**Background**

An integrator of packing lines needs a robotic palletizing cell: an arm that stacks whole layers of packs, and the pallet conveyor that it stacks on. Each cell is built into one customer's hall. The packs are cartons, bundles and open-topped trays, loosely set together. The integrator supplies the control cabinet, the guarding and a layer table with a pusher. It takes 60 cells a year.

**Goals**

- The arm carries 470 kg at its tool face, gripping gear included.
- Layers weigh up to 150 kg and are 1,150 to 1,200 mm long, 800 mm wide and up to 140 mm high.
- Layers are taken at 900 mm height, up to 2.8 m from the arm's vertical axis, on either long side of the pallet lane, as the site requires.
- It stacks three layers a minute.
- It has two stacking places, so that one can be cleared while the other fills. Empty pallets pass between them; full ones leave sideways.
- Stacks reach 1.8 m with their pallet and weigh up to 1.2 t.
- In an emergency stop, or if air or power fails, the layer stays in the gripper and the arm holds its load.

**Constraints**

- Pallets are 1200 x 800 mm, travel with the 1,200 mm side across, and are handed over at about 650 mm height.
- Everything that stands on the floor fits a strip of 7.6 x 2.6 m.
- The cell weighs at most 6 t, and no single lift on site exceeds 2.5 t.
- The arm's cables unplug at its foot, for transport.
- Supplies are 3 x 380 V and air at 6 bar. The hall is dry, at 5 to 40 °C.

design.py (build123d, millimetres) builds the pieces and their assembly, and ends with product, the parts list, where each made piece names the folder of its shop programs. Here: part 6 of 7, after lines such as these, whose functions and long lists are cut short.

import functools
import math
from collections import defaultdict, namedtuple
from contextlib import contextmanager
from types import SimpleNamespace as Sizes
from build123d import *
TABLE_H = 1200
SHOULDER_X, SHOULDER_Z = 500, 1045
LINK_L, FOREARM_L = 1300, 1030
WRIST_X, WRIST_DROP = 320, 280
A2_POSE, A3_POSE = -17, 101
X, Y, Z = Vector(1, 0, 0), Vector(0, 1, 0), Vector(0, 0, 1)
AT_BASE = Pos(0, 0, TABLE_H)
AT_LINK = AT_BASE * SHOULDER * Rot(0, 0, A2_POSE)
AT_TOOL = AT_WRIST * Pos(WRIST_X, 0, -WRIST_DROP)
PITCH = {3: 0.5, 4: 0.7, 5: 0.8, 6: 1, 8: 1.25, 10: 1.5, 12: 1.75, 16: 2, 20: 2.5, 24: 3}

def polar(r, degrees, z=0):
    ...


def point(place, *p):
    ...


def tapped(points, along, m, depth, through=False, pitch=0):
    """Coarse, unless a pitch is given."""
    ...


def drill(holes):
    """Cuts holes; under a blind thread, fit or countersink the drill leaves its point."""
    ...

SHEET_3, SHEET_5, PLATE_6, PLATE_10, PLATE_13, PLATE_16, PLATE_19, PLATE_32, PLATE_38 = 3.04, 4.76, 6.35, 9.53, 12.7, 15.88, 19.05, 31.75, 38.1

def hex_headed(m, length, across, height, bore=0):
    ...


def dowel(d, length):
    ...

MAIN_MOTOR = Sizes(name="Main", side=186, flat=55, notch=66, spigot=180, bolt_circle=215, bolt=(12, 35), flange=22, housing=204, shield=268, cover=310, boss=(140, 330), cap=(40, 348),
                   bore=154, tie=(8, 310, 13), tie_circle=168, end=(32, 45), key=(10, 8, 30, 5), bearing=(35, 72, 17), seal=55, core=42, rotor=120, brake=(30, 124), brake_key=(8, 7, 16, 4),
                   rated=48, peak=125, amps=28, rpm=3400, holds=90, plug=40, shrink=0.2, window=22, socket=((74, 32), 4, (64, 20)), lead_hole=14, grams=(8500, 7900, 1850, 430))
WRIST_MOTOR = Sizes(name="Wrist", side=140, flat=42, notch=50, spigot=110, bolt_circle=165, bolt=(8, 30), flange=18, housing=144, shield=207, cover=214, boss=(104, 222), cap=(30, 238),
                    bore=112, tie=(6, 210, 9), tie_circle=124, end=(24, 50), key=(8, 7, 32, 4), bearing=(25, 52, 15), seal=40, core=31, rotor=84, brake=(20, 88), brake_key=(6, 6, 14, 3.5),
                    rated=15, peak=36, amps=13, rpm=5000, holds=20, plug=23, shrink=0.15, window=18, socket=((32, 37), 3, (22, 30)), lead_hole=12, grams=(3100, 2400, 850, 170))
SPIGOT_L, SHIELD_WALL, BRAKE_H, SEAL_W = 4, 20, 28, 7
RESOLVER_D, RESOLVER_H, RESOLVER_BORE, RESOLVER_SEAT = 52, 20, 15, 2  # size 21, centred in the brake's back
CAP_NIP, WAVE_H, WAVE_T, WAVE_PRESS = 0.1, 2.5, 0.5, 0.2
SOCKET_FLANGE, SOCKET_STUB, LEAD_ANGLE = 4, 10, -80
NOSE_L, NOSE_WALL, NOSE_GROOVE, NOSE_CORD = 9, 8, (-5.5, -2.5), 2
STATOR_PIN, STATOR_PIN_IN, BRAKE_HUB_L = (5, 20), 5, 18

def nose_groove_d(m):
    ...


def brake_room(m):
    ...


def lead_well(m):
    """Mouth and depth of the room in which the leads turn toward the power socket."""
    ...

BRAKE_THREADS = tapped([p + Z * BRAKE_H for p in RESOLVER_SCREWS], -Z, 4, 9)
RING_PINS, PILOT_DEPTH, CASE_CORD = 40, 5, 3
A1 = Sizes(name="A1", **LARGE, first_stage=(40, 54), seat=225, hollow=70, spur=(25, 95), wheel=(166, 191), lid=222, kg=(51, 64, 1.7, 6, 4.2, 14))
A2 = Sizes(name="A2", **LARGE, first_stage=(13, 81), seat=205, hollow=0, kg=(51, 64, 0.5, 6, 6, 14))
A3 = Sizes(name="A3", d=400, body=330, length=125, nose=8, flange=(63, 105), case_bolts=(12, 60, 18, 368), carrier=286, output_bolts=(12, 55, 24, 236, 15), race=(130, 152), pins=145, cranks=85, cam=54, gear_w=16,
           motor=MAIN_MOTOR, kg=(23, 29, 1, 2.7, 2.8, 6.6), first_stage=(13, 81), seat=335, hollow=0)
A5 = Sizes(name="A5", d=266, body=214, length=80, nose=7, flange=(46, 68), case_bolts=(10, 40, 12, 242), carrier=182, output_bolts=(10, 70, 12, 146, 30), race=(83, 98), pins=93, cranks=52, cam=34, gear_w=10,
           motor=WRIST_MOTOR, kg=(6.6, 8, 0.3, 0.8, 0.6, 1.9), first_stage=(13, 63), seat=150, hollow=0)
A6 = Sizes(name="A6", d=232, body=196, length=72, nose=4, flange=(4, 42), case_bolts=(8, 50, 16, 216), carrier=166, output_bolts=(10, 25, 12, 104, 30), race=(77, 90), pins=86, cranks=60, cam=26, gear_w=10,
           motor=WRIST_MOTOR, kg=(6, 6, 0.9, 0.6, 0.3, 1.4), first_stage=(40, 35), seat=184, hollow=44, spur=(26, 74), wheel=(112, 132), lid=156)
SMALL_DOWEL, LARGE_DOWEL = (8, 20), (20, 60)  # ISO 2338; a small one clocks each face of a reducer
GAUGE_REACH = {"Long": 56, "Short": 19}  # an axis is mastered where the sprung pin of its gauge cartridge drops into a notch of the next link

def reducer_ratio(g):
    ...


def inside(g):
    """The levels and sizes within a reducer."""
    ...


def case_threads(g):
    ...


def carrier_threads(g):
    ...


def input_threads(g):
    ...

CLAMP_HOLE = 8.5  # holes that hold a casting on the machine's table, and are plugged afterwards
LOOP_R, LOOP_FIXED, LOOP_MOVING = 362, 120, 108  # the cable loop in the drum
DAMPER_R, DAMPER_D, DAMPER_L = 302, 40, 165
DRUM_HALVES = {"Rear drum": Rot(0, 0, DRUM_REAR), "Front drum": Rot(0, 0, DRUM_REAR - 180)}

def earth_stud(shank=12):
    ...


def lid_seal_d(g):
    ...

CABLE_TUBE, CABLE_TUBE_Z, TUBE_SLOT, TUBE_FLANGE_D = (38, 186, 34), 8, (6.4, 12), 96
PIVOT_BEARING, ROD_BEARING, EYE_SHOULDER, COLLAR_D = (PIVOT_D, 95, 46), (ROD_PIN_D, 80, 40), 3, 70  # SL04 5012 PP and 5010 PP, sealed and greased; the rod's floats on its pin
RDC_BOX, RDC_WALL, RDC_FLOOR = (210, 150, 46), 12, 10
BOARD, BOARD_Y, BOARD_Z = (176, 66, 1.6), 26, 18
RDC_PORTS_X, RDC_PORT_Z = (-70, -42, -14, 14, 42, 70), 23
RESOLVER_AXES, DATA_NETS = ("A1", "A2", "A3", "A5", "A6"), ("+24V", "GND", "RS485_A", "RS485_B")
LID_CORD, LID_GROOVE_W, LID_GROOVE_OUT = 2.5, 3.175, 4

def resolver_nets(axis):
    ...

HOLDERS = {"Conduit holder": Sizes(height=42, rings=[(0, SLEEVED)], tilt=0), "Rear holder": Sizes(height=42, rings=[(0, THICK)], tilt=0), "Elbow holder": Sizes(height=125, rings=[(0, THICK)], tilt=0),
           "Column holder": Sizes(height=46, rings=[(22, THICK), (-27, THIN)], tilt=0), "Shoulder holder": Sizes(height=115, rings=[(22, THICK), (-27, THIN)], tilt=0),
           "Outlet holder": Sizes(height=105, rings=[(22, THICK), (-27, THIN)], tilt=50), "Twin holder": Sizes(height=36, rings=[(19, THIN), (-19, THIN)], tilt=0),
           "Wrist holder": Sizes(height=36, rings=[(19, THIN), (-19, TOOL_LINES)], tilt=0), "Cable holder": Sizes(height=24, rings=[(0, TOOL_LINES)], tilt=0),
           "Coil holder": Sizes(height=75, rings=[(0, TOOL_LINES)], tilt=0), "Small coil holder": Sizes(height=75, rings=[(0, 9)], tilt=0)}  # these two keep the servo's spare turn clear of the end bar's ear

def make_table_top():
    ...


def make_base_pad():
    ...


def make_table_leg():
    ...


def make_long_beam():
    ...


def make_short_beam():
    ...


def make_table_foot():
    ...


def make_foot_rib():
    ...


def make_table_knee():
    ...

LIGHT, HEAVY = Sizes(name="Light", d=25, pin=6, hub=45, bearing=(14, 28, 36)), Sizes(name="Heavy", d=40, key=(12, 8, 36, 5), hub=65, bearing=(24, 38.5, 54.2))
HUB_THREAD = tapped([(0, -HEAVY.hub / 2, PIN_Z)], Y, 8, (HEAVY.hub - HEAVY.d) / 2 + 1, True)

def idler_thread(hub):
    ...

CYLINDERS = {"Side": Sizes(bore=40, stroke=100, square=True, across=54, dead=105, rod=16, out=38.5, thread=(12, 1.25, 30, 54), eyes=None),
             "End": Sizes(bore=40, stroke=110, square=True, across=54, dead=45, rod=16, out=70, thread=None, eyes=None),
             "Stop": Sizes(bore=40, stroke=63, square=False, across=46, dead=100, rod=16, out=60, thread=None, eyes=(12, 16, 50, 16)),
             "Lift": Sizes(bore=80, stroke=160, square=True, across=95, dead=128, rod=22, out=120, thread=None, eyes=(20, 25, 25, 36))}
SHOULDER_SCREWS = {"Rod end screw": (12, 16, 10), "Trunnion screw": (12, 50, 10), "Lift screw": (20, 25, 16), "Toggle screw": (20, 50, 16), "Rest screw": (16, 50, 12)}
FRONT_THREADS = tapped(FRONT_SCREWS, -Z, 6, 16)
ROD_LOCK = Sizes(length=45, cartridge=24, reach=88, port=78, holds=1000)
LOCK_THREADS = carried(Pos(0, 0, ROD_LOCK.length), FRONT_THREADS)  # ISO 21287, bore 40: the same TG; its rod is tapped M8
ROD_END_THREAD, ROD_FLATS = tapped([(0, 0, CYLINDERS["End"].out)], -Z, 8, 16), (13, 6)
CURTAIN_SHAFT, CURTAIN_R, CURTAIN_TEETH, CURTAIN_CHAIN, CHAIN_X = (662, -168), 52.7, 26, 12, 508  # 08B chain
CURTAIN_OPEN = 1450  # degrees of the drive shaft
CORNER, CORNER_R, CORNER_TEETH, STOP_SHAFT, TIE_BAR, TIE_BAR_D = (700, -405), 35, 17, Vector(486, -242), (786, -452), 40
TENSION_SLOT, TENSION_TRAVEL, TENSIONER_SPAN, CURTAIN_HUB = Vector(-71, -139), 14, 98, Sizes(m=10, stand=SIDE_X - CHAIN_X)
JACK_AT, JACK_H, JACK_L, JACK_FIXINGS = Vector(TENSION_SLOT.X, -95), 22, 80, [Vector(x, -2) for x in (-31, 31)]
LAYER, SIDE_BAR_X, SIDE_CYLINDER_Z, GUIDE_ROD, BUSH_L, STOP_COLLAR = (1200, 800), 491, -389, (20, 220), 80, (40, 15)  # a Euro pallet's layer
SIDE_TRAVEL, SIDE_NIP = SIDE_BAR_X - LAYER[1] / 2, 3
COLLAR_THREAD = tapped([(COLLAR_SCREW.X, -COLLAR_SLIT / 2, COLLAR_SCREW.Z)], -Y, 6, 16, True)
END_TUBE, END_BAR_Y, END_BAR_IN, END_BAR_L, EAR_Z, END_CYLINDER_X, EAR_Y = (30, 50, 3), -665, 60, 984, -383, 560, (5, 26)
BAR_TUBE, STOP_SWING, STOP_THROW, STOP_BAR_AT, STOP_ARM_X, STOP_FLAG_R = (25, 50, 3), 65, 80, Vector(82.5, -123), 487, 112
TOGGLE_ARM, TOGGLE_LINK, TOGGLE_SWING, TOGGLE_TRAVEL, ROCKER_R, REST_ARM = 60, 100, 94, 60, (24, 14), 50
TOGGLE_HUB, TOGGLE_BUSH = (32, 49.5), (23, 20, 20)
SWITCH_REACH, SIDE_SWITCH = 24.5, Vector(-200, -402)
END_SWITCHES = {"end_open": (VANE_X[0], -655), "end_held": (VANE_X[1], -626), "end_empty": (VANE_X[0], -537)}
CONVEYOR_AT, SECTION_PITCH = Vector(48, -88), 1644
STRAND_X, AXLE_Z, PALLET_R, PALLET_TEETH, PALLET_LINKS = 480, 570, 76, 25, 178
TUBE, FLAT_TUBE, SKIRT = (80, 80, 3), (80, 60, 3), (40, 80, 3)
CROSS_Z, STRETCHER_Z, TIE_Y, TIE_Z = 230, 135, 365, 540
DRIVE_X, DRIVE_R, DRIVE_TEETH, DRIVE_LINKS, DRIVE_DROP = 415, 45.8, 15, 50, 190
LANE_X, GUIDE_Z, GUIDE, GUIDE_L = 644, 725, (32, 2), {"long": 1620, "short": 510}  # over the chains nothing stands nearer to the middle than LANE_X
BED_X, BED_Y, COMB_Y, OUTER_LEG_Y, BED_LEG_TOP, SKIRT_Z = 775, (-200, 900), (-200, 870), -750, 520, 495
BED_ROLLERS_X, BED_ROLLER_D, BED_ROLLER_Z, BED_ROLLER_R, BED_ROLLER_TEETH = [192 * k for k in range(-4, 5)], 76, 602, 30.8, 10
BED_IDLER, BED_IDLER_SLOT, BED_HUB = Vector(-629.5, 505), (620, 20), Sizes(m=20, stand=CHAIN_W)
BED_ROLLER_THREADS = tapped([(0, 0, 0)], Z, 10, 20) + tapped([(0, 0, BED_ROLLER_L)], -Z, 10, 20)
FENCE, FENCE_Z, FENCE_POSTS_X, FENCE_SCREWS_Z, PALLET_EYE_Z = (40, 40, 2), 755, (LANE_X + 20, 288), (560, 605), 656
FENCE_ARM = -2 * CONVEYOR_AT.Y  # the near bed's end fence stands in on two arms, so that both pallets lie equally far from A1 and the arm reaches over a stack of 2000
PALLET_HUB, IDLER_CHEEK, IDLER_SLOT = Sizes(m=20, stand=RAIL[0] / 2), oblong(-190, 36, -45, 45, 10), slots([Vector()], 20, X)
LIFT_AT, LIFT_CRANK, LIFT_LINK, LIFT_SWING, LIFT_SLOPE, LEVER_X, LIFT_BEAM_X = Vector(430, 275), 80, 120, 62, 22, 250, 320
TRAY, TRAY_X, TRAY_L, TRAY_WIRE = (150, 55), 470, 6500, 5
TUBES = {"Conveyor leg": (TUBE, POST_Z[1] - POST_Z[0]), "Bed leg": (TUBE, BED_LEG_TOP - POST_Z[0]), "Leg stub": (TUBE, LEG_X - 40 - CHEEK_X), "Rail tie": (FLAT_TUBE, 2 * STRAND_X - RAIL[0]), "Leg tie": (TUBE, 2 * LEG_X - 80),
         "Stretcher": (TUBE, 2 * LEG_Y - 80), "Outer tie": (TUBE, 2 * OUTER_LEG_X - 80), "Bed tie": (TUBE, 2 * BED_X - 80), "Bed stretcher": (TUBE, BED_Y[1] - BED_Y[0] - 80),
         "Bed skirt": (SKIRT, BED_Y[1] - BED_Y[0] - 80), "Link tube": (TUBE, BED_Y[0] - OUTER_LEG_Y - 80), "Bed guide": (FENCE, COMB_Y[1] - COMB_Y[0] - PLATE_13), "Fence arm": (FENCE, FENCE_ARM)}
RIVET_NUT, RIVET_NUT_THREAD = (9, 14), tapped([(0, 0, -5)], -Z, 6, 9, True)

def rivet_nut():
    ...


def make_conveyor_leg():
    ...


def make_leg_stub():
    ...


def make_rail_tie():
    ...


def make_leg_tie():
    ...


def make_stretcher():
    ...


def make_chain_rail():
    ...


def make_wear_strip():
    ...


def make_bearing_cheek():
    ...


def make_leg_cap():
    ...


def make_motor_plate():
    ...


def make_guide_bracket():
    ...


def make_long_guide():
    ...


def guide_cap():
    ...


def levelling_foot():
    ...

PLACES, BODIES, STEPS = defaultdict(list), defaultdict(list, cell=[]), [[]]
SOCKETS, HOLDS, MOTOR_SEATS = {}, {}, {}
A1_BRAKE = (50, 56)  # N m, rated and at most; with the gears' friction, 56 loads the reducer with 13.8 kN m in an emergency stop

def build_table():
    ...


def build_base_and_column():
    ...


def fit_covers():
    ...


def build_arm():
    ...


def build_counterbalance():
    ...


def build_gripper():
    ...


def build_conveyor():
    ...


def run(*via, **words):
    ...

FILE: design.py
def led(*via, spare=0.05, **words):
    """A run whose free lengths are those of its way, with a share to spare."""
    spot = lambda v: Vector((SOCKETS.get(v) or HOLDS[v])["at"] if isinstance(v, str) else v)
    marks, laid = [k for k, v in enumerate(via) if isinstance(v, str)], [via[0]]
    for a, b in zip(marks, marks[1:]):
        length = sum((spot(q) - spot(p)).length for p, q in zip(via[a:b], via[a + 1:b + 1]))
        laid += [math.ceil(length * (1 + spare * (b > a + 1))), *via[a + 1:b + 1]]
    return run(*laid, **words)


def on_hand(*spots):
    return [point(AT_TOOL, p) for p in spots]


def cable(kind, d, start, end, nets, colours, amps, first=1):
    return {"kind": kind, "d": d, "from": start, "to": end, "cores": [[net, str(first + k), str(k + 1), colour, a] for k, (net, colour, a) in enumerate(zip(nets, colours.split(), amps))]}


def motor_cable(name, mm2, d, amps, start, end, first=1, jacket="black PTFE"):
    nets = [f"{name}_{core}" for core in ("U", "V", "W", "PE", "BRAKE+", "BRAKE-")]
    return cable(f"{jacket} 6x{mm2} screened robot cable", d, start, end, nets, "brown black grey green-yellow red blue", [amps] * 3 + [0, 1.2, 1.2], first)


def main_motor_cables(name, start, end, first):
    """Power and brake lie in two cables, and share the plugs."""
    both = motor_cable(name, 10, 14.2, MAIN_MOTOR.amps, start, end, first)
    return [{**both, "kind": "black PTFE 4x10 screened robot cable", "cores": both["cores"][:4]}, {**both, "kind": "black 2x0.5 robot cable", "d": 4.5, "cores": both["cores"][4:]}]


def drive_cables(start, end_of):
    """The eight cables of the five motors: 35 mm as a bundle."""
    cables = []
    for k, axis in enumerate(RESOLVER_AXES):
        ends = (start, end_of(axis), 6 * k + 1)
        cables += main_motor_cables(axis, *ends) if k < 3 else [motor_cable(axis, 2.5, 10, WRIST_MOTOR.amps, *ends)]
    return cables


def pin_for_pin(cables):
    """Cables that share one plug at their far end too."""
    return [{**line, "cores": [[net, pin, pin, *rest] for net, pin, _, *rest in line["cores"]]} if "cores" in line else line for line in cables]


def switch_lead(key, end, mm2=0.25, d=4):
    return cable(f"3x{mm2} cable", d, key, end, ("VALVES+", "VALVES-", key.upper()), "brown blue black", [0.02] * 3)


def tool_lines(start, air_start, power, feedback, bus, air):
    return [motor_cable("CURTAIN", 1, 8.8, 2.5, start, power, 1, "orange"), resolver_cable("CURTAIN", start, feedback, 7, "green"),
            bus_cable(0.5, 6.2, start, bus, ("VALVES+", "VALVES-", "BUS_H", "BUS_L"), 13), hose(8, air_start, air)]


def resolver_cable(name, start, end, first=1, colour="black"):
    return cable(f"{colour} 6x0.14 screened robot cable", 5, start, end, resolver_nets(name), "red black yellow blue white brown", [0.05] * 6, first)


def bus_cable(mm2, d, start, end, nets, first=1):
    return cable(f"4x{mm2} screened robot cable", d, start, end, nets, "red blue white green", (0.5, 0.5, 0.05, 0.05), first)


def hose(d, start, end, colour="blue"):
    return {"kind": f"{colour} PU hose {d}x{round(0.7 * d)}", "d": d, "from": start, "to": end}


def harness(name, runs, cables, **words):
    named = {v for r in runs for v in r["via"] if isinstance(v, str)}
    return {"name": name, "ends": {k: v for k, v in SOCKETS.items() if k in named}, "holds": {k: v for k, v in HOLDS.items() if k in named}, "runs": runs, "cables": cables, **words}


def open_end(key, at, out):
    SOCKETS[key] = {"by": "open", "at": at, "out": out}
    return key


def tied(key, to, along, *spots):
    """A straight stretch, with a cable tie at each spot."""
    via = []
    for k, spot in enumerate(spots):
        HOLDS[f"{key}_tie{k}"] = {"tie": to, "at": Vector(spot), "along": along}
        via += [round((Vector(spot) - Vector(spots[k - 1])).length), f"{key}_tie{k}"]
    return via[1:]


def spare_loop(x, y, z, r):
    """A turn of spare cable that hangs beside the gripper."""
    return [(x - 4 * k, y - r * math.sin(k * math.pi / 4), z + r * math.cos(k * math.pi / 4)) for k in range(7)]


def arm_harnesses():
    thick, thin = "conduit 38", "conduit 23"
    SOCKETS.update({f"J{k}": {"board": "Resolver board-1", "ref": f"J{k}", "out": -Z, "fitted_in_place": True, "keyed": "each reaches only the socket over its gland"} for k in range(1, 7)})
    loop = [AT_BASE.position + polar(LOOP_R, a, z) for a, z in ((80, 177), (45, 177), (8, 177), (-14, 234), (-23, 372), (-14, 509), (8, 566), (45, 566), (80, 566))]
    runs = [run("motors", 650, (-440, -60, 1585), (-330, 130, 1400), "deck", cover="ties"),
            run("tool", 540, (-440, 80, 1555), (-330, 190, 1400), "deck"),
            run("data", 600, (-440, -60, 1440), (-330, 130, 1400), "deck"),
            run("air", 480, (-440, 80, 1440), (-330, 190, 1400), "deck"),
            run("deck", 2100, *loop, "loop", cover="sleeve"),
            run("loop", 425, AT_BASE.position + polar(LOOP_R + 4, 141, 615), "rear", cover="sleeve"),
            run("loop", 580, AT_BASE.position + polar(LOOP_R - 15, 135, 615), (-275, 240, 1980), (-266, 190, 2090), "A1_power"),
            run("rear", 1080, (-335, -85, 1880), (-200, -120, 1920), (0, -110, 1930), (250, 90, 1980), (370, 185, 2070), "A2_power"),
            run("rear", 1110, (-335, -90, 1895), (-200, -120, 1940), (0, -110, 1950), (240, 110, 2010), (370, 220, 2110), "A2_resolver"),
            run("rear", 530, (-372, -120, 1866), (-300, -285, 1868), "column", cover=thick),
            run("rear", 610, (-415, -130, 1866), (-340, -320, 1868), "column_tool", cover=thin),
            run("column", 1085, (100, -440, 1865), (350, -430, 1890), (485, -410, 1990), (450, -405, 2170), "shoulder", cover=thick),
            run("column_tool", 1095, (100, -490, 1860), (360, -470, 1875), (525, -415, 1980), (500, -405, 2150), "shoulder_tool", cover=thin),
            run("shoulder", 1030, point(AT_LINK, 550, -22, -365), point(AT_LINK, 950, -22, -322), "outlet", cover=thick),
            run("shoulder_tool", 1030, point(AT_LINK, 550, 27, -365), point(AT_LINK, 950, 27, -322), "outlet_tool", cover=thin),
            run("outlet", 860, (1650, -520, 2600), (1790, -590, 2555), (1940, -520, 2470), (2005, -380, 2430), "elbow", cover=thick),
            run("outlet_tool", 1170, (1650, -590, 2525), (1730, -710, 2395), (1765, -660, 2235), (1780, -490, 2215), (1828, -230, 2250), "upper_tool", cover=thin),
            run("elbow", 585, (2005, -80, 2420), (1930, 70, 2450), (1800, 170, 2500), "A3_power"),
            run("elbow", 640, (2005, -80, 2405), (1920, 70, 2435), (1770, 190, 2490), "A3_resolver"),
            run("elbow", 395, (2005, -150, 2385), (1960, -150, 2290), (1895, -180, 2215), "upper", cover=thin),
            run("upper", 384, (1850, -225, 1950), "lower", cover=thin),
            run("upper_tool", 384, (1812, -228, 1950), "lower_tool", cover=thin),
            run("lower", 550, (1870, -270, 1620), (1935, -280, 1535), (2025, -170, 1545), "wrist", cover=thin),
            led("lower_tool", (1835, -280, 1600), (1890, -290, 1500), (1950, -170, 1455), "lines_in", cover=thin),
            led("lower_tool", (1825, -260, 1590), (1875, -260, 1460), (1950, -170, 1425), "air_in"),
            run("wrist", 440, (2060, 50, 1570), (2030, 160, 1630), (1995, 245, 1685), "A5_power"),
            run("wrist", 455, (2060, 55, 1555), (2045, 180, 1620), (2015, 280, 1685), "A5_resolver"),
            run("wrist", 550, (2080, 60, 1535), (2078, 230, 1545), (2079, 310, 1620), "A6_power"),
            run("wrist", 505, (2085, 60, 1555), (2060, 200, 1580), (2062, 265, 1670), "A6_resolver"),
            led("link_earth", point(AT_LINK, 1150, 30, -290), point(AT_LINK, 1060, 0, -300), "outlet"),
            led("elbow", (2005, -200, 2380), (1960, -150, 2315), "forearm_earth")]
    for k, x in enumerate(RDC_PORTS_X[1:], 2):
        lead = [(-385, 100, 1900), (-385, 40 - x / 2, 1985)] if k < 6 else [(-365, -55, 1930)]
        runs.append(run("rear", 270 + 15 * (k % 6), *lead, f"gland{k}", 74, f"J{k}"))
    cables = [bus_cable(0.25, 5.3, "data", "J6", DATA_NETS), *pin_for_pin(tool_lines("tool", "air", "lines_in", "lines_in", "lines_in", "air_in")), *drive_cables("motors", "{}_power".format)]
    near, *further = (resolver_cable(axis, f"J{k}", f"{axis}_resolver") for k, axis in enumerate(RESOLVER_AXES, 1))
    short = run("J1", 74, "gland1", 380, (-335, 110, 2005), (-305, 170, 2050), (-275, 145, 2150), "A1_resolver")
    last_screw = f"Screw M12x35-{len(PLACES['Screw M12x35'])}"
    bond = [["PE", "link_earth.1", "forearm_earth.1", "6 mm2 flex green-yellow"]]
    return [harness("Arm", runs, cables + further, wires=bond, after=last_screw), harness("A1 resolver", [short], [near], after=last_screw), *tool_harnesses()]


def tool_harnesses():
    """From the wrist's coupling down through A6 to the slip ring, and from there over the gripper."""
    after = f"Screw M5x20-{len(PLACES['Screw M5x20'])}"
    wrist = [run("lines_out", 185, (2068, -162, 1532), "wrist_tool"), run("air_out", 98, (2086, -134, 1535), "wrist_tool"),
             run("wrist_tool", 297, *on_hand((-30, -43, 228), (-8, -11, 215), (2, 3, 180)), "ring_in", cover="sleeve")]
    runs = [led("ring_out", "hand"), led("ring_air_out", "hand"),
            run("hand", 480, (2520, 20, 1310), (2680, 50, 1290), (2735, 60, 1190), "front_clip1", cover="ties"),
            led("front_clip1", *on_hand((565, 85, -320), (571, 145, -320)), "valves9"),
            led("front_clip1", *on_hand((580, 85, -330), (612, 145, -320)), "valves11"),
            run("front_clip1", 250, (2735, 15, 1015), "front_clip2", 268, "front_clip3"),
            run("front_clip3", 365, *spare_loop(2795, -565, 922, 54)[:4], "front_clip4", 255, (2775, -505, 905), "servo_power"),
            run("front_clip3", 440, *spare_loop(2810, -457, 921, 50), "servo_feedback"),
            led("valves8", *on_hand((610, 105, -305), (575, 20, -335)), "front_clip2"), led("valves10", *on_hand((600, 140, -335), (570, 20, -345)), "front_clip2"),
            led("front_clip3", *on_hand((610, -425, -355), (615, -445, -410), (595, -452, -465)), "front_end0"),
            led("front_clip3", *on_hand((605, -415, -355), (605, -420, -415), (587, -372, -468)), "front_end1"),
            led("valves24", *on_hand((582, 25, -225), (568, -30, -315)), "front_clip2"), led("front_clip3", *on_hand((585, -412, -325)), "front_lock")]
    cables = tool_lines("ring_out", "ring_air_out", "servo_power", "servo_feedback", "valves11", "valves9") + [hose(6, "valves8", "front_end0"), hose(6, "valves10", "front_end1"), hose(4, "valves24", "front_lock")]
    leads = pin_for_pin(tool_lines("lines_out", "air_out", *["ring_in"] * 4))
    return [harness("Wrist lines", wrist, leads, after=after), harness("Tool lines", runs, cables, after=after)]

def motor_leads(g):
    """Inside a motor: from winding, brake and resolver to the two sockets. The power leads are drawn out through the window and crimped there; their spare length then lies in an arch beside the brake."""
    m, n, amps = g.motor, g.name, g.motor.amps
    size, winding, brake, coils = ("6 mm2", 172, 140, 70) if m is MAIN_MOTOR else ("2.5 mm2", 140, 108, 45)
    over = lambda r, *spots: [point(MOTOR_SEATS[n], polar(r, a, m.housing + SHIELD_WALL + z)) for a, z in spots]
    down = point(MOTOR_SEATS[n], lead_well(m)[0] - Vector(3, 0, 28))
    leads = [run(f"{n}_winding", winding, *over(brake_room(m) / 2 - 5.5, (LEAD_ANGLE, 16), (-64, 33), (-34, 33)), down, f"{n}_power_pins"),
             run(f"{n}_brake", brake, *over(m.brake[1] / 2 - 6, (-70, 37), (-30, 37)), down, f"{n}_power_pins")]
    power = [[net, f"{n}_{'winding' if k < 4 else 'brake'}.{k % 4 + 1}", f"{n}_power_pins.{pin}", f"{size if k < 4 else '0.5 mm2'} PTFE {colour}", load]
             for k, (net, _, pin, colour, load) in enumerate(motor_cable(n, 0, 0, amps, "", "")["cores"])]
    signal = [[net, f"{n}_coils.{pin}", f"{n}_resolver_pins.{pin}", f"AWG28 PTFE {colour}", load] for net, _, pin, colour, load in resolver_cable(n, "", "")["cores"]]
    return [harness(f"{n} motor leads", leads, [], wires=power, after=SOCKETS[f"{n}_power"]["on"]),
            harness(f"{n} resolver leads", [run(f"{n}_coils", coils, f"{n}_resolver_pins", cover="twisted")], [], wires=signal, after=SOCKETS[f"{n}_resolver"]["on"])]


def gripper_harnesses():
    spot = lambda key: SOCKETS[key]["at"]
    below = lambda k, drop=60: spot(f"valves{k}") - Z * drop
    off = lambda key, by=45: spot(key) + SOCKETS[key]["out"] * by
    over = [led(f"valves{k}", off(f"valves{k}", 75) - X * 15, *on_hand((470, 150, 15)), "beam_clip0") for k in (*range(6), 21, 23)]
    over += [led("beam_clip0", *on_hand((270, 195, -5), (150, 215, -35), (-150, 215, -35), (-270, 195, -5)), "beam_clip1", *on_hand((-500, 135, 10), (-565, 80, -50), (-560, 60, -140)), "back_clip1", cover="ties"),
             led("back_clip1", *on_hand((-565, 30, -300), (-565, -90, -325)), "back_tie0", "back_tie1"),
             led("back_clip1", *on_hand((-570, 55, -280), (-640, 25, -325), (-650, 3, -355)), "back_shut"),
             led("back_tie1", *on_hand((-553, -412, -325)), "back_lock")]
    for k in (0, 1):
        over += [led("back_clip1", *on_hand((-570, 75, -300)), off(f"back{k}", 70) + Z * 25, f"back{k}"),
                 led("back_tie1", *on_hand((-580, -425, -345), (-610, -435, -410)), off(f"back_end{k}", 58) + Vector(-30, -30 * k), f"back_end{k}"),
                 led("back_clip1", *on_hand((-560, 95 - 25 * k, -295 + 15 * k)), off(f"stop{k}", 62) + Vector(-35, -40) / (1 + k), f"stop{k}")]
    hoses = [hose(6, f"valves{k}", end) for k, end in enumerate(("back0", "back1", "back_end0", "back_end1", "stop0", "stop1"))] + [hose(4, "valves23", "back_lock")]
    near = led("front_shut", *on_hand((648, 0, -355), (645, 5, -290), (620, 25, -218)), "valves22")
    looms = [harness("Back hoses", over, [*hoses, switch_lead("back_shut", "valves21", 0.14, 3)], after=HOLDS["back_tie1"]["tie"]),  # on the bench
             harness("Front bar switch", [near], [switch_lead("front_shut", "valves22", 0.14, 3)])]
    direct = [led(f"valves{6 + k}", below(6 + k, 80), off(f"front{k}", 60) + Z * 10, f"front{k}") for k in (0, 1)]
    looms += [harness(f"Hose {r['via'][-1]}", [r], [hose(6, r["via"][0], r["via"][-1])]) for r in direct]
    low = [led(key, off(key, 30) + Y * 20, "side_tie0") for key in END_SWITCHES]
    low += [led("floor_shut", *on_hand((515, -499, -10), (542, -499, -70), (545, -480, -200), (588, -475, -300)), "down_tie", *on_hand((590, -485, -428), (556, -485, -456)), "side_tie0", spare=0.02),
            led("side_open", off("side_open", 25) + Vector(0, 10, -25), "side_tie1"), led("side_tie0", "side_tie1", "side_tie2", cover="ties")]
    low += [led("side_tie2", below(k, 150) - Y * 15, f"valves{k}") for k in range(12, 17)]
    swing = [led(key, off(key, 25) - Z * 25, *on_hand((555, 470, -420)), "side_tie3") for key in ("stop_down", "stop_up")]
    swing += [led("side_tie3", *on_hand((570, 250, -435)), below(k, 90) - Y * 15, f"valves{k}") for k in (17, 18)]
    top = [led(key, off(key, 30) + X * 25, *on_hand((560, 470, -120)), "side_tie4") for key in ("floor_slow", "floor_open")]
    top += [led("side_tie4", *on_hand((570, 325, -240)), below(k) + Y * 25, f"valves{k}") for k in (19, 20)]
    for name, runs, first, keys in (("Bar switches", low, 12, (*END_SWITCHES, "floor_shut", "side_open")), ("Stop switches", swing, 17, ("stop_down", "stop_up")),
                                    ("Floor switches", top, 19, ("floor_slow", "floor_open"))):
        looms.append(harness(name, runs, [switch_lead(key, f"valves{k}") for k, key in enumerate(keys, first)]))
    return looms


def cabinet_cables():
    """From the base's plugs over the back of the table into the floor duct."""
    motors = run("motors_plug", 1800, (-690, -80, 1390), (-850, -10, 1255), (-1010, 80, 1200), open_end("motors_cabinet", Vector(-1040, 150, 0), Z), cover="sleeve")
    ways = (("data cable", 9, 0.5, run("data_plug", 1755, (-720, -70, 1400), (-850, 70, 1255), (-995, 170, 1205), open_end("data_cabinet", Vector(-1020, 260, 0), Z))),
            ("yellow hybrid cable", 14, 2.5, run("tool_plug", 1780, (-690, 55, 1400), (-850, 50, 1260), (-1000, 40, 1205), open_end("tool_cabinet", Vector(-1030, 40, 0), Z))))
    earths = {"base": (16, run("base_earth", 2280, (-200, 570, 1208), (-930, 380, 1210), (-1010, 350, 1130), open_end("base_earth_bar", Vector(-1020, 320, 0), Z))),
              "table": (16, run("table_earth", 180, (-1040, 430, 45), open_end("table_earth_bar", Vector(-1040, 370, 0), Z))),
              "connector box": (16, run("strap_earth", 215, (-555, -56, 1250), (-575, -48, 1320), "box_earth")),
              "motor inlet": (10, run("motors_frame", 150, (-505, -95, 1600), (-525, -55, 1590), "motors_earth")),
              "tool inlet": (2.5, run("tool_frame", 115, (-520, 50, 1575), (-535, 15, 1565), "tool_earth"))}
    early = {key: {"after": SOCKETS[f"{stud_}_earth"]["on"]} for key, stud_ in (("connector box", "strap"), ("motor inlet", "motors"), ("tool inlet", "tool"))}  # fitted while their studs lie open
    return ([harness("Cabinet motor cables", [motors], pin_for_pin(drive_cables("motors_plug", lambda axis: "motors_cabinet")))]
            + [harness(f"Cabinet {kind}", [r], [{"kind": kind, "d": d, "from": r["via"][0], "to": r["via"][-1], "amps": amps}]) for kind, d, amps, r in ways]
            + [harness(f"Earth of the {key}", [r], [], wires=[["PE", f"{r['via'][0]}.1", f"{r['via'][-1]}.1", f"{mm2} mm2 green-yellow"]], **early.get(key, {})) for key, (mm2, r) in earths.items()])


def in_tray(key, across, d, *ys):
    """Ties on one of the tray's long wires; across is (x, z) of that wire's top."""
    return tied(key, "Wire tray-1", Y, *((CONVEYOR_AT.X + TRAY_X + across[0], y, CROSS_Z + TUBE[1] / 2 + across[1] + d / 2 + 0.2) for y in ys))


def gearmotor_cable(name, start, end):
    return cable("4x1.5 cable", 8, start, end, [f"{name}_{core}" for core in ("U", "V", "W", "PE")], "brown black grey green-yellow", (1.5, 1.5, 1.5, 0))


def bed_harnesses(k, end, glands, ties):
    """The rollers' motor, the lift's valve with its hoses, and the pallet sensor."""
    at = lambda *spots: [CONVEYOR_AT + Vector(x, end * (1.5 * SECTION_PITCH + y), z) for x, y, z in spots]
    runs = [led(gland, SOCKETS[gland]["at"] + Vector(-70, 25 * end, -10), HOLDS[ties[0]]["at"] + Vector(0, -110 * end, 25), ties[0]) for gland in glands]
    runs += [run(*ties), led(ties[-1], *at((430, -260, 345), (320, -200, 345)), f"bed{k}_tie0", f"bed{k}_tie1", *at((-560, -130, 285), (-600, 150, 290), (-600, 330, 470)), f"bed_{k}_motor"),
             led(ties[-1], *at((470, -200, 345), (570, -110, 330), (570, -20, 180), (460, 15, 95), (365, 24, 115)), f"valve{k}_0")]
    cables = [gearmotor_cable(f"B{k}", glands[0], f"bed_{k}_motor"), bus_cable(0.5, 6.2, glands[1], f"valve{k}_0", ("VALVES+", "VALVES-", "BUS_H", "BUS_L"))]
    hoses = [led(f"valve{k}_1", *at((325, 55, 115), (180, 20, 150), (155, -50, 330), (215, -90, 385)), f"lift{k}_1"), led(f"valve{k}_2", *at((325, 100, 115), (180, 120, 160), (155, 125, 400), (215, 130, 465)), f"lift{k}_0")]
    lead = led(f"pallet{k}", *at((300, 950, 620), (330, 920, 400), (400, 820, 345)), *in_tray(f"p{k}", (-TRAY[0] / 4, TRAY_WIRE), 4, at((0, 640, 0))[0].Y),
               *at((450, 380, 300), (545, 280, 345), (575, 200, 240), (460, 145, 115), (365, 132, 130)), f"valve{k}_3")
    return ([harness(f"Bed {k}", runs, cables), harness(f"Pallet sensor {k}", [lead], [switch_lead(f"pallet{k}", f"valve{k}_3")])]
            + [harness(f"Lift hose {k}{letter}", [r], [hose(8, r["via"][0], r["via"][-1])]) for letter, r in zip("ab", hoses)])


def conveyor_harnesses():
    near, far, edge = (TRAY[0] / 4, TRAY_WIRE), (-TRAY[0] / 4, TRAY_WIRE), ((TRAY[0] - TRAY_WIRE) / 2, TRAY[1])
    ways = [run("box2", 600, (400, -1230, 400), (190, -1240, 465), "conveyor_1_motor"),
            run("box3", 505, (570, -1160, 380), *in_tray("c2", near, 8, -800, -300, 200), 770, (500, 450, 370), (200, 430, 465), "conveyor_2_motor"),
            run("box1", 360, (585, -1310, 385), *in_tray("c3", edge, 8, -1560), 760, (450, -1800, 400), (180, -1930, 465), "conveyor_3_motor"),
            run("box4", 530, (510, -1120, 380), *in_tray("c4", far, 8, -800, -300, 200, 800, 1400), 680, (420, 1600, 340), (180, 1760, 465), "conveyor_4_motor")]
    motors = [harness(f"Conveyor {k}", [r], [gearmotor_cable(f"C{k}", r["via"][0], r["via"][-1])]) for k, r in enumerate(ways, 1)]
    sensor = {"Photocell": run("photocell", 560, (850, -1360, 720), (720, -1250, 500), (620, -1180, 450), "terminal0"), "Sensors": run("terminal1", 160, (595, -1115, 420), "box5")}
    air = {"Air supply": run("air_supply", 1395, (800, -1035, 130), (893, -1225, 20), (1000, -1625, 10), open_end("mains_air", Vector(1115, -2195, 8), polar(1, 103))),
           "Air to the near bed": run("air_onward", 1365, (795, -1560, 190), (795, -1880, 150), (640, -2200, 130), (450, -2480, 70), "valve3_air"),
           "Air to the far bed": run("air_far", 790, (728, -1265, 80), (715, -1135, 50), (700, -850, 90), "far_tie0", 1660, (700, -100, 70), (700, 500, 70), "far_tie1",
                                     1410, (680, 1500, 60), (600, 1900, 120), (450, 2300, 70), "valve4_air"),
           "Air to the arm": run("air_arm", 1110, (778, -1265, 80), (770, -1135, 60), (745, -950, 115), (700, -650, 205), (560, -510, 228), *led("air_tie0", "air_tie1", "air_tie2")["via"],
                                 2230, (-700, -470, 260), (-1010, -100, 700), (-1000, 180, 1205), (-850, 140, 1265), (-720, 65, 1420), "air_plug")}
    ties = in_tray("supply", near, 22, -1720, -2180, -2750, -3200)
    supply = [run("box0", 500, (540, -1350, 385), ties[0]), run("box10", 620, (545, -1250, 435), (530, -1450, 400), ties[0]), run(*ties, 130, open_end("conveyor_cabinet", HOLDS[ties[-1]]["at"] - Y * 130, Y))]
    phases = [f"{motor}_{phase}" for motor in ("C1", "C2", "C3", "C4", "B3", "B4") for phase in "UVW"]
    signals = ("VALVES+", "VALVES-", "BUS_H", "BUS_L", "EYE+", "EYE_DARK", "EYE-", "EYE_LIGHT")
    feeds = [cable("19x1.5 cable", 16, "conveyor_cabinet", "box0", [*phases, "PE"], "black " * 18 + "green-yellow", [1.5] * 18 + [0]),
             cable("8x0.5 screened cable", 8.1, "conveyor_cabinet", "box10", signals, "red blue white green brown grey pink yellow", (1, 1, 0.05, 0.05, 0.03, 0.03, 0.03, 0.03), 20)]
    return (motors + bed_harnesses(3, -1, ("box8", "box9"), in_tray("b3", far, 14, -1560, -2200)) + bed_harnesses(4, 1, ("box6", "box7"), in_tray("b4", edge, 14, -800, -300, 200, 800, 1400, 2020))
            + [harness(name, [r], [hose(12, r["via"][0], r["via"][-1])]) for name, r in air.items()]
            + [harness(name, [r], [cable("4x0.25 cable", 5, r["via"][0], r["via"][-1], ("EYE+", "EYE_DARK", "EYE-", "EYE_LIGHT"), "brown white blue black", [0.03] * 4)]) for name, r in sensor.items()]
            + [harness("Conveyor supply", supply, feeds)])


def harnesses():
    return arm_harnesses() + [h for g in (A1, A2, A3, A5, A6) for h in motor_leads(g)] + gripper_harnesses() + cabinet_cables() + conveyor_harnesses()


# ---------------------------------------------------------------- list of pieces
ORANGE, BLACK, WHITE, YELLOW = "#f4692c paint", "black paint", "#e4e8ee paint", "#f2b021 paint"
IRON, STEEL, STRONG_STEEL, ALLOY, C45, ALU, STAINLESS, ACETAL = "ductile iron", "mild steel S235", "structural steel S355", "alloy steel 42CrMo4", "steel C45", "aluminium 6061-T6", "stainless steel 304", "acetal (POM)"
PAINTED = ["Screw M{}x{}".format(*bolts) for bolts in (A2.case_bolts, A2.output_bolts, A3.case_bolts, A3.output_bolts, A5.output_bolts)] + ["Flat screw M10x60", "Flat screw M10x70"]
BLACKENED = ["Screw M{}x{}".format(*A6.case_bolts), "Screw M8x25", "Screw M12x50"]


def threads(holes):
    return [{"male": False, "d": h.d, "pitch": h.pitch, "from": h.at, "to": h.at + h.along * h.depth} for h in holes if h.tap]


def stud(m, z0, z1, pitch=0):
    return [{"male": True, "d": m, "pitch": pitch or PITCH[m], "from": [0, 0, z0], "to": [0, 0, z1]}]

def piece_list():
    pieces = {}

    def made(material, finish, *names):
        pieces.update({name: {"folder": name.lower().replace(" ", "_"), "material": material, "finish": finish} for name in names})

    def bought(name, what, finish, grams, material="steel", **more):
        pieces[name] = {"bought": what, "finish": finish, "material": material, "grams": round(grams) or grams, **more}

    made(IRON, ORANGE, "Base", "Column", "Link arm", "Forearm", "Wrist housing")
    made(STEEL, ORANGE, "A2 stop cam", "A3 stop cam", "A1 stop block", "A2 stop block", "A3 stop block")
    made(STEEL, BLACK, *DRUM_HALVES, "Drum rim", "Connector box", "Connector box lid", "Notch tab", "Table top", "Base pad", "Table leg", "Long beam", "Short beam", "Table foot", "Foot rib", "Table knee")
    made(STRONG_STEEL, BLACK, "Rear eye", "Barrel", "Cylinder head", "Rod eye", "Drag ring", "Drag dog")
    made(ALLOY, "steel", "A1 wheel", "A6 wheel", "A1 pinion", "A6 pinion", "Tool flange")
    made(ALLOY, "blackened steel", "Pivot pin", "Rod pin")
    made(C45, "blackened steel", "Pivot cap", "Curtain flag")
    made(STEEL, "blackened steel", "End flag")
    made(IRON, "steel", "Piston")
    made(IRON, BLACK, "Gland")
    made("hardened shaft steel", "chrome", "Piston rod", "Guide rod")
    made(ALU, BLACK, "Resolver box", "Resolver box lid", "Holder post")
    made("FR4", "green plastic", "Resolver board")
    made(ALU, "aluminium", "Adapter plate", "Centring ring", "Gripper beam", "Side plate", "Beam post", "Tie bar", "Curtain roller", "Cable guard", "Side bar", "Cylinder plate", "Cylinder bracket",
         "Switch bridge", "Switch rail", "Gauge block")
    made(STAINLESS, "stainless steel", "Curtain drive shaft", "Curtain idler shaft", "End bar", "End ear", "Stop shaft", "Stop arm", "Stop bar", "Stop flag", "Tension plate", "Jack block",
         "Toggle rocker", "Toggle hub", "Cable tube", "Tube flange")
    made(ACETAL, "black plastic", "Bottom track", "Top track", "End track", "Roller plug", "Ear slide")
    made(ACETAL, "white plastic", "Wear strip")
    made(STEEL, WHITE, *TUBES, "Chain rail", "Bearing cheek", "Idler cheek", "Nut plate", "Leg cap", "Motor plate", "Guide bracket", "Guide arm", "Roller comb", "Pivot plate", "Link bar",
         "Lift beam", "Lift shaft", "Lift lever", "Lift lug", "Cylinder lug")
    made(STEEL, YELLOW, "Long guide", "Short guide", "Bed guide", "Fence arm", "Fence post", "Chain keeper")
    made(C45, "steel", "Conveyor shaft")
    made(ALLOY, "steel", "Transfer shaft")
    for m, bearing, scale in ((MAIN_MOTOR, 6207, 1), (WRIST_MOTOR, 6205, 0.45)):
        made(ALU, "#26282d paint", *(f"{m.name} motor {part}" for part in ("flange", "housing", "shield", "cover")))
        made(C45, "steel", f"{m.name} motor shaft")
        made(STEEL, "blackened steel", f"{m.name} bearing cap")
        bought(f"{m.name} wave spring", f"wave spring washer for a {m.bearing[1]} mm bearing, {8 * m.bearing[0]} N at {WAVE_H} mm", "blackened steel", m.bearing[1] / 20, "spring steel", flexible=True)
        for part, finish, grams in zip(("stator", "rotor"), ("copper", "steel"), m.grams):
            bought(f"{m.name} {part}", f"frameless servo motor {m.bore} mm, 400 V, {m.rated} N m at {m.amps} A, peak {m.peak} N m, {m.rpm} rpm", finish, grams)
        for part, grams in (("inner", 110), ("outer", 180)):
            bought(f"{m.name} bearing {part}", f"deep groove ball bearing {bearing}-2RS, creep-free, with two O-rings in its outer ring", "steel", grams * scale)
        for part, grams in zip(("magnet", "disc"), m.grams[2:]):
            bought(f"{m.name} brake {part}", f"permanent-magnet holding brake 24 V, closed without power, {m.holds} N m", "blackened steel", grams)
        pieces[f"{m.name} brake magnet"]["threads"] = threads(BRAKE_THREADS)
        bought(f"{m.name} shaft seal", f"radial lip seal {m.bearing[0]}x{m.seal}x{SEAL_W}", "black rubber", 15, "rubber FKM")
        pieces.update({f"{m.name} tie rod": {"bought": "ROD M{}x{}".format(*m.tie)}, f"{m.name} dome nut": {"bought": f"DIN1587 M{m.tie[0]}", "finish": "blackened steel"}})
        for part, key, grams in (("key", m.key, 16), ("brake key", m.brake_key, 5)):
            bought(f"{m.name} {part}", "parallel key DIN 6885 A {}x{}x{}".format(*key), "steel", grams)
        pieces[f"{m.name} flange seal"] = {"bought": f"ORING {nose_groove_d(m):g}x{NOSE_CORD}", "material": "rubber FKM"}
    bought("Stator pin", "spring pin ISO 8752 {}x{}".format(*STATOR_PIN), "blackened steel", 2)
    weaker = "permanent-magnet holding brake 24 V, closed without power, {} N m, {} at most".format(*A1_BRAKE)
    pieces.update({f"A1 brake {part}": {**pieces[f"Main brake {part}"], "bought": weaker} for part in ("magnet", "disc")})
    bought("Resolver rotor", f"resolver rotor, size 21, bore {RESOLVER_BORE}", "steel", 80)
    bought("Resolver washer", "washer ISO 7093, 6.4x18x1.6", "zinc steel", 3)
    bought("Resolver stator", "resolver stator, size 21, with slotted flange, 7 V 8 kHz", "copper", 170)
    bought("Resolver socket", "M23 angled resolver socket, 6 pins, rotatable", "black plastic", 88, "zinc", threads=stud(16, 0, -SOCKET_STUB, 1.5))
    for g in (A1, A2, A3, A5, A6):
        bought(f"{g.name} power socket", f"M{g.motor.plug} angled power socket on a sealed flange, 6 crimp pins, rotatable", "black plastic", g.motor.plug ** 2 / 5, "zinc")
        what = f"{'hollow ' * bool(g.hollow)}two-stage cycloidal reducer {g.d} mm, {reducer_ratio(g):g}:1"
        for part, kg in zip(("pin ring", "carrier", "input gear", "main bearing", "crankshaft", "cycloid disc"), g.kg):
            bought(f"{g.name} {part}", what, ORANGE if part == "pin ring" else "steel", 1000 * kg)
        bought(f"{g.name} output seal", what, "black rubber", g.carrier ** 2 / 1100, "rubber FKM")
        for part, holes in (("pin ring", case_threads(g)), ("carrier", carrier_threads(g)), ("input gear", input_threads(g))):
            pieces[f"{g.name} {part}"]["threads"] = threads(holes)
        pieces[f"{g.name} case seal"] = {"bought": f"ORING {g.body}x{CASE_CORD}", "material": "rubber NBR"}
        bought(f"{g.name} sleeve seal", f"radial lip seal {inside(g).sleeve}x{lid_seal_d(g)}x{SEAL_W}", "black rubber", 25, "rubber FKM")
    pieces.update({name: {"bought": ("ISO10642 " if "Flat" in name else "ISO4762 ") + name.split()[-1],
                          "finish": ORANGE if name in PAINTED else "blackened steel" if name in BLACKENED else "zinc steel"} for name in PLACES if "screw m" in name.lower()})
    pieces.update({"Base bolt": {"bought": "ISO4017 M24x80"}, "Base washer": {"bought": "ISO7089 M24"}, "Set screw": {"bought": "ISO4026 M8x10"}, "Dowel": {"bought": "ISO2338 12x30"}})
    pieces.update({f"{kind} dowel": {"bought": "ISO2338 {}x{}".format(*size)} for kind, size in (("Small", SMALL_DOWEL), ("Large", LARGE_DOWEL))})
    pieces["Cam dowel"] = {**pieces["Large dowel"], "finish": ORANGE}
    bought("Stop dowel", "hardened dowel pin ISO 8734 {}x{}".format(*LARGE_DOWEL), ORANGE, 146)
    for kind, reach in GAUGE_REACH.items():
        bought(f"{kind} gauge cartridge", f"mastering gauge cartridge M12x1 with sprung pin, lock nut and cap, reach {reach}", "stainless steel", 15 + 0.6 * reach, threads=stud(12, reach, 0.3 * reach, 1))
    bought("Hole plug", f"ribbed blanking plug {CLAMP_HOLE}", "#f4692c plastic", 1, "PE")
    bought("Bell mouth", f"rounded cable bushing for a {CABLE_TUBE[2]} mm bore", "black plastic", 7, "PA6")
    for part, grams in (("housing", 950), ("rotor", 450)):
        bought(f"Slip ring {part}", "servo slip ring with air union, leads and hose tail: 6 ways of 600 V 10 A, 10 screened signal ways, one 8 mm air way", "aluminium", grams, "aluminium")
    bought("Tool coupling", "coupling box with an M23 hybrid socket, 630 V, and an air coupling", "black plastic", 260, "PA6", threads=stud(10, 0, -12))
    bought("Band clamp", "worm-drive hose clip 70-90", "stainless steel", 25)
    bought("Rod stud", "stud M20 x 50, grade 10.9", "blackened steel", 105, threads=stud(20, 0, -50))
    bought("Pivot washer", "washer ISO 7094, 22x72x6", "zinc steel", 170)
    bought("Flat screw M16x60", "countersunk socket screw ISO 10642, M16 x 60, grade 10.9", ORANGE, 98, threads=stud(16, -10, -60))
    bought("Buffer", "polyurethane buffer 44x30 with an M10 stud", "white plastic", 70, "TPU", threads=stud(10, 0, -15))
    bought("Oil plug", "magnetic oil plug M10x1 with seal ring", "zinc steel", 16, threads=stud(10, 0, -10, 1))
    for name, h in HOLDERS.items():
        bought(name, f"hinged conduit clamp {'+'.join(str(bore) for _, bore in h.rings)} on a {h.height} mm post, M10", "black plastic", 25 * len(h.rings) + h.height / 2, "PA6", threads=stud(10, 0, -12))
    bought("Power inlet", "heavy-duty bulkhead connector, size 24B, with six modules of 3 x 40 A or 8 x 16 A, 500 V, and an earth screw on its frame", "light grey paint", 480, "aluminium")
    bought("Round inlet", "round bulkhead coupling on a 24B adapter plate", "zinc steel", 200)
    pieces.update({"Clinch nut": {"bought": "CLINCH M4"}, "Sealing washer": {"bought": "NYLON M6"}})
    bought("Earth stud", "earthing stud M8 with collar and nut", "brass", 30, "brass", threads=stud(8, 0, -12))
    bought("Weld stud", "earthing weld stud M8 with contact collar and nut", "copper", 26)
    bought("Toothed washer", "serrated lock washer DIN 6798 A 6.4", "zinc steel", 0.3)
    bought("Hardened washer", "hardened washer EN 14399-6, 17x30x4", "zinc steel", 15)
    bought("Crush damper", f"single-use crush damper {DAMPER_D}x{DAMPER_L}, 105 kN over 100 mm, with an M12 stud", "zinc steel", 650, threads=stud(12, 0, -18))
    bought("Lid seal", f"O-ring 200x{LID_CORD}, laid in the box's groove", "black rubber", 4, "rubber NBR")
    bought("Board spacer", "hexagon spacer M3x8, male and female", "brass", 2, "brass", threads=stud(3, 0, -6) + threads(SPACER_THREAD))
    bought("Cable gland", "cable gland M12x1.5 for 5 mm cable", "black plastic", 6, "PA6", threads=stud(12, 0, -8, 1.5))
    for kind, what, size, grams in (("Pivot", "5012", PIVOT_BEARING, 1200), ("Rod", "5010", ROD_BEARING, 760)):
        for part, share in (("inner", 0.35), ("outer", 0.65)):
            bought(f"{kind} bearing {part}", "sealed cylindrical roller bearing SL04 {} PP, {}x{}x{}".format(what, *size), "steel", grams * share)
    bought("Piston seal", "piston seal 80x70x10, 400 bar", "black rubber", 14, "rubber NBR")
    bought("Rod seal", "rod seal 40x50x10, 400 bar", "black rubber", 8, "rubber NBR")
    pieces["Gland seal"] = {"bought": "ORING 79x3"}
    bought("Bellows", "rod bellows 76/40, 60 to 400 long", "black rubber", 380, "rubber CR")
    bought("Accumulator", "hydraulic diaphragm accumulator 3 l, 250 bar, nitrogen, port M22x1.5 with seal ring", BLACK, 8000, threads=stud(22, 0, -14, 1.5))
    bought("Pressure gauge", "pressure gauge 63 mm, 250 bar, back port M12x1.5 with seal ring", "stainless steel", 220, threads=stud(12, 0, -12, 1.5))
    bought("Bleed plug", "hydraulic bleed plug M16x1.5 with seal ring", "blackened steel", 50, threads=stud(16, 0, -16, 1.5))
    bought("Filling valve", "hydraulic filling valve M16x1.5 with bursting disc and seal ring", "zinc steel", 80, threads=stud(16, 0, -16, 1.5))
    bought("Light spring pin", f"spring pin ISO 8752 {LIGHT.pin}x{LIGHT.hub}", "blackened steel", 6)
    bought("Shaft key", "parallel key DIN 6885 A {}x{}x{}".format(*HEAVY.key), "steel", 25)
    for kind, what, grams in (("Round", "UCFC205", 900), ("Oval", "FYTB 40", 1150)):
        bought(f"{kind} bearing housing", f"flange bearing unit {what} with clamp collar", "#1f4034 paint", grams, "cast iron")
        bought(f"{kind} bearing insert", f"flange bearing unit {what} with clamp collar", "steel", 170 if kind == "Round" else 320)
    for kind, size, teeth, wheel, chain in (("Curtain", "08B", CURTAIN_TEETH, 800, 2900), ("Pallet", "12B", PALLET_TEETH, 1900, 4100), ("Drive", "12B", DRIVE_TEETH, 700, 1100)):
        bought(f"{kind} sprocket", f"sprocket {size}, {teeth} teeth, bore {(LIGHT if kind == 'Curtain' else HEAVY).d}", "blackened steel", wheel, threads=threads(HUB_THREAD) * (kind != "Curtain"))
        bought(f"{kind} chain", f"roller chain {size}, {kind.lower()} loop" + " with extended pins" * (kind == "Curtain"), "blackened steel", chain)
    bought("Flag chain", "roller chain 08B, curtain loop with extended pins for rollers and flags", "blackened steel", 2900)
    bought("Bed chain", "roller chain 12B, roller loop of 186 links", "blackened steel", 4250)
    for name, what, wheel, hub, thread in (("Small idler", f"08B, {CORNER_TEETH}", 260, 50, CURTAIN_HUB), ("Large idler", f"08B, {CURTAIN_TEETH}", 600, 50, CURTAIN_HUB),
                                           ("Pallet idler", f"12B, {PALLET_TEETH}", 1700, 280, PALLET_HUB), ("Bed idler", f"12B, {DRIVE_TEETH}", 480, 230, BED_HUB)):
        bought(name, f"idler sprocket {what} teeth, on a sealed ball bearing", "blackened steel", wheel)
        bought(f"{name} hub", pieces[name]["bought"], "steel", hub, threads=threads(idler_thread(thread)))
    bought("Idler washer", "washer ISO 7093, 10.5x30x2.5", "zinc steel", 12)
    for (kind, c), body, rod in zip(CYLINDERS.items(), (850, 850, 600, 3600), (420, 380, 420, 1650)):
        what = f"air cylinder {c.bore}x{c.stroke}, 6 bar" + ", with maintenance-free eyes" * bool(c.eyes)
        bought(f"{kind} cylinder", what, "#4a4d52 paint" if c.square else "stainless steel", body, "aluminium", threads=[] if c.eyes else threads(FRONT_THREADS))
        bought(f"{kind} cylinder rod", what, "chrome", rod, threads=stud(c.thread[0], c.out, c.thread[3], c.thread[1]) if c.thread else [])
    locking = pieces["End cylinder"]["bought"] + f", compact, with an extended rod and a spring-applied, air-released rod lock that holds {ROD_LOCK.holds} N"
    pieces["End cylinder"].update(bought=locking, finish="aluminium", threads=threads(LOCK_THREADS))
    pieces["End cylinder rod"].update(bought=locking, threads=threads(ROD_END_THREAD))
    for name, (d, length, m) in SHOULDER_SCREWS.items():
        bought(name, f"shoulder screw ISO 7379, {d} x {length}, M{m}", "blackened steel", 0.006 * d * d * (length + 2 * d), threads=stud(m, 0, -1.2 * m))
    bought("Linear bush", "flanged linear ball bush LMF20LUU", "steel", 260)
    bought("Stop collar", "one-piece clamp collar {}x{}x{}".format(GUIDE_ROD[0], *STOP_COLLAR), "stainless steel", 100, threads=threads(COLLAR_THREAD))
    bought("Cylinder switch", "magnetic cylinder switch, 24 V, with a clamp for the T-slot", "black plastic", 8, "PA6")
    bought("Toggle link", f"link of two maintenance-free rod ends, bore 12, {TOGGLE_LINK} long", "zinc steel", 190)
    bought("Toggle bush", "PTFE-lined wrapped bush ISO 3547, {2}x{0}x{1}".format(*TOGGLE_BUSH), "steel", 15)
    bought("Lift link", f"link of two maintenance-free rod ends, bore 20, {LIFT_LINK} long", "zinc steel", 680)
    bought("Lift valve", "5/2 solenoid valve with bus node and sensor input, 24 V 3 W", "aluminium", 520, "aluminium", threads=stud(10, 0, -12))
    for name, finish, grams in (("Worm gearbox", "aluminium", 3200), ("Worm wheel", "steel", 1200), ("Curtain servo", BLACK, 4200)):
        bought(name, "servo motor 400 V 1 kW with brake and worm gearbox size 50, 20:1", finish, grams)
    for name in ("Worm end cap", "Worm wheel seal"):
        bought(name, pieces["Worm gearbox"]["bought"], "black rubber", 20, "rubber NBR")
    for name, what in (("Proximity switch", "inductive proximity switch"), ("Pallet sensor", "diffuse photoelectric sensor, adjustable to 300 mm,")):
        bought(name, f"{what} M12x1, 24 V, with lock nut", "stainless steel", 35, "brass", threads=stud(12, 0, -SWITCH_REACH, 1))
    bought("Switch nut", "lock nut M12x1", "stainless steel", 4, "brass", threads=threads(tapped([(0, 0)], Z, 12, 4, True, pitch=1)))
    bought("Valve box", "bus valve terminal in a box, 24 V 10 W, with detented 5/2 valves, a spring-return 3/2 valve that vents the rod locks, and a check valve in its inlet", "#d4d4cc plastic", 1800, "PC")
    for name, finish, grams in (("Gearmotor", "#22252b paint", 21000), ("Gearmotor shaft", "steel", 900)):
        bought(name, "helical gear motor with brake, 380 V 0.55 kW, 33 rpm", finish, grams)
    bought("Levelling foot", "levelling foot 140 mm with anchor hole, M16", "zinc steel", 1100, threads=stud(16, 120, 24))
    pieces.update({"Jack screw": {"bought": f"ISO4017 M8x{JACK_L}"}, "Nut M8": {"bought": "ISO4032 M8"}})
    pieces.update({"Nut M10": {"bought": "ISO7040 M10"}, "Nut M12": {"bought": "ISO4032 M12"}, "Nut M16": {"bought": "ISO4032 M16", "finish": "blackened steel"}})
    bought("Rivet nut", "blind rivet nut M6, flush, for a 9 mm hole", "zinc steel", 4, threads=threads(RIVET_NUT_THREAD))
    bought("Bed roller", f"pallet conveyor roller {BED_ROLLER_D} mm with sprocket 12B, {BED_ROLLER_TEETH} teeth, and tapped axle", "stainless steel", 6200)
    bought("Roller axle", pieces["Bed roller"]["bought"], "steel", 2600, threads=threads(BED_ROLLER_THREADS))
    bought("Wire tray", "wire cable tray 150x55", "blackened steel", 7500)
    bought("Guide cap", "ribbed tube plug 32", "#f2b021 plastic", 4, "PE")
    bought("Tie mount", "self-adhesive cable tie mount 28x28", "#d4d4cc plastic", 3, "PA6")
    bought("Terminal box", "terminal box 110x96x60", "#d4d4cc plastic", 260, "PC")
    bought("Photocell", "retro-reflective photocell 24 V on a mounting post", "zinc steel", 380, threads=stud(16, 0, -18))
    bought("Reflector", "prism reflector 60x80 on a mounting post", "zinc steel", 360, threads=stud(16, 0, -18))
    bought("Junction box", "steel box 300x255x150 with terminals and air manifold", "#b3b1a4 paint", 5200)
    return {name: entry for name, entry in pieces.items() if name in PLACES}


SPACER_THREAD = tapped([(0, 0, BOARD_Z - RDC_FLOOR)], -Z, 3, 5)


def board_spacer():
    with BuildPart() as spacer:
        add(hex_headed(3, 6, 5.5, BOARD_Z - RDC_FLOOR))
        drill(SPACER_THREAD)
    return spacer.part


# ---------------------------------------------------------------- one cycle of work
FIRST_LAYER_Z, CARRY_Z = 1290, 1950  # the tool face's heights


def reaching(spot, z, turn=0):
    """The five axes, with the tool face level at a height z over spot, and turned by turn."""
    out, down = math.hypot(spot.X, spot.Y) - SHOULDER_X - WRIST_X, TABLE_H + SHOULDER_Z - WRIST_DROP - z
    elbow = math.acos((out ** 2 + down ** 2 - LINK_L ** 2 - FOREARM_L ** 2) / (2 * LINK_L * FOREARM_L))
    shoulder = math.atan2(down, out) - math.atan2(FOREARM_L * math.sin(elbow), LINK_L + FOREARM_L * math.cos(elbow))
    a1, a2, a3 = round(math.degrees(math.atan2(spot.Y, spot.X)), 1), round(math.degrees(shoulder) - A2_POSE, 1), round(math.degrees(elbow) - A3_POSE, 1)
    return {"A1": a1, "A2": a2, "A3": a3, "A5": -a2 - a3, "A6": turn - a1}


def show():
    """A pallet is brought to the near bed's fences; a layer is squared, carried over and laid on it."""
    stop_face = STOP_SHAFT.X + STOP_BAR_AT.X - BAR_TUBE[0] / 2
    fence = 1.5 * SECTION_PITCH + COMB_Y[1] + PLATE_10 / 2 - FENCE[0] - FENCE_ARM
    home, pallet = AT_TOOL.position, CONVEYOR_AT + Vector(LANE_X - LAYER[0] + stop_face, LAYER[1] / 2 - fence)
    squared = {"layer stop": TOGGLE_TRAVEL, "end bar": stop_face - LAYER[0] - END_BAR_Y - END_BAR_IN, **dict.fromkeys(("front bar", "back bar"), SIDE_TRAVEL)}
    moves = (({"end bar": -END_BAR_IN, "lift 3": CYLINDERS["Lift"].stroke}, 0.8),
             ({**squared, "conveyor 1 motor": 160, "conveyor 3 motor": 160}, 0.8),
             ({**reaching(home, CARRY_Z), "lift 3": 0}, 0.8),
             ({**reaching(pallet, CARRY_Z, 90), "bed 3 motor": -240}, 1.4),
             (reaching(pallet, FIRST_LAYER_Z, 90), 0.7),
             ({"curtain": CURTAIN_OPEN}, 1.7),
             ({**reaching(pallet, CARRY_Z, 90), **dict.fromkeys(squared, 0)}, 0.7),
             ({**reaching(home, CARRY_Z), "curtain": 0}, 1.7))
    return [{"move": move, "seconds": seconds} for move, seconds in moves]


def copies(name, piece):
    return [place * piece for place in PLACES[name]]


if __name__ == "__main__":
    build_table()
    build_conveyor()
    build_base_and_column()
    build_arm()
    build_counterbalance()
    build_gripper()
    fit_covers()
    assembly = Compound(children=[
        *copies("Table top", make_table_top()),  # Table top
        *copies("Long beam", make_long_beam()),  # Long beam
        *copies("Short beam", make_short_beam()),  # Short beam
        *copies("Table leg", make_table_leg()),  # Table leg
        *copies("Table foot", make_table_foot()),  # Table foot
        *copies("Foot rib", make_foot_rib()),  # Foot rib
        *copies("Table knee", make_table_knee()),  # Table knee
        *copies("Base pad", make_base_pad()),  # Base pad
        *copies("Large dowel", dowel(*LARGE_DOWEL)),  # Large dowel
        *copies("Earth stud", earth_stud()),  # Earth stud
        *copies("Chain rail", make_chain_rail()),  # Chain rail
        *copies("Rail tie", make_rail_tie()),  # Rail tie
        *copies("Bearing cheek", make_bearing_cheek()),  # Bearing cheek
        *copies("Leg stub", make_leg_stub()),  # Leg stub
        *copies("Conveyor leg", make_conveyor_leg()),  # Conveyor leg
        *copies("Leg cap", make_leg_cap()),  # Leg cap
        *copies("Leg tie", make_leg_tie()),  # Leg tie
        *copies("Stretcher", make_stretcher()),  # Stretcher
        *copies("Guide bracket", make_guide_bracket()),  # Guide bracket
        *copies("Long guide", make_long_guide()),  # Long guide
        *copies("Motor plate", make_motor_plate()),  # Motor plate
        *copies("Rivet nut", rivet_nut()),  # Rivet nut
        *copies("Wear strip", make_wear_strip()),  # Wear strip
        *copies("Guide cap", guide_cap()),  # Guide cap
        *copies("Levelling foot", levelling_foot()),  # Levelling foot
        *copies("Nut M16", hex_headed(16, 0, 24, 14.8, 16)),  # Nut M16
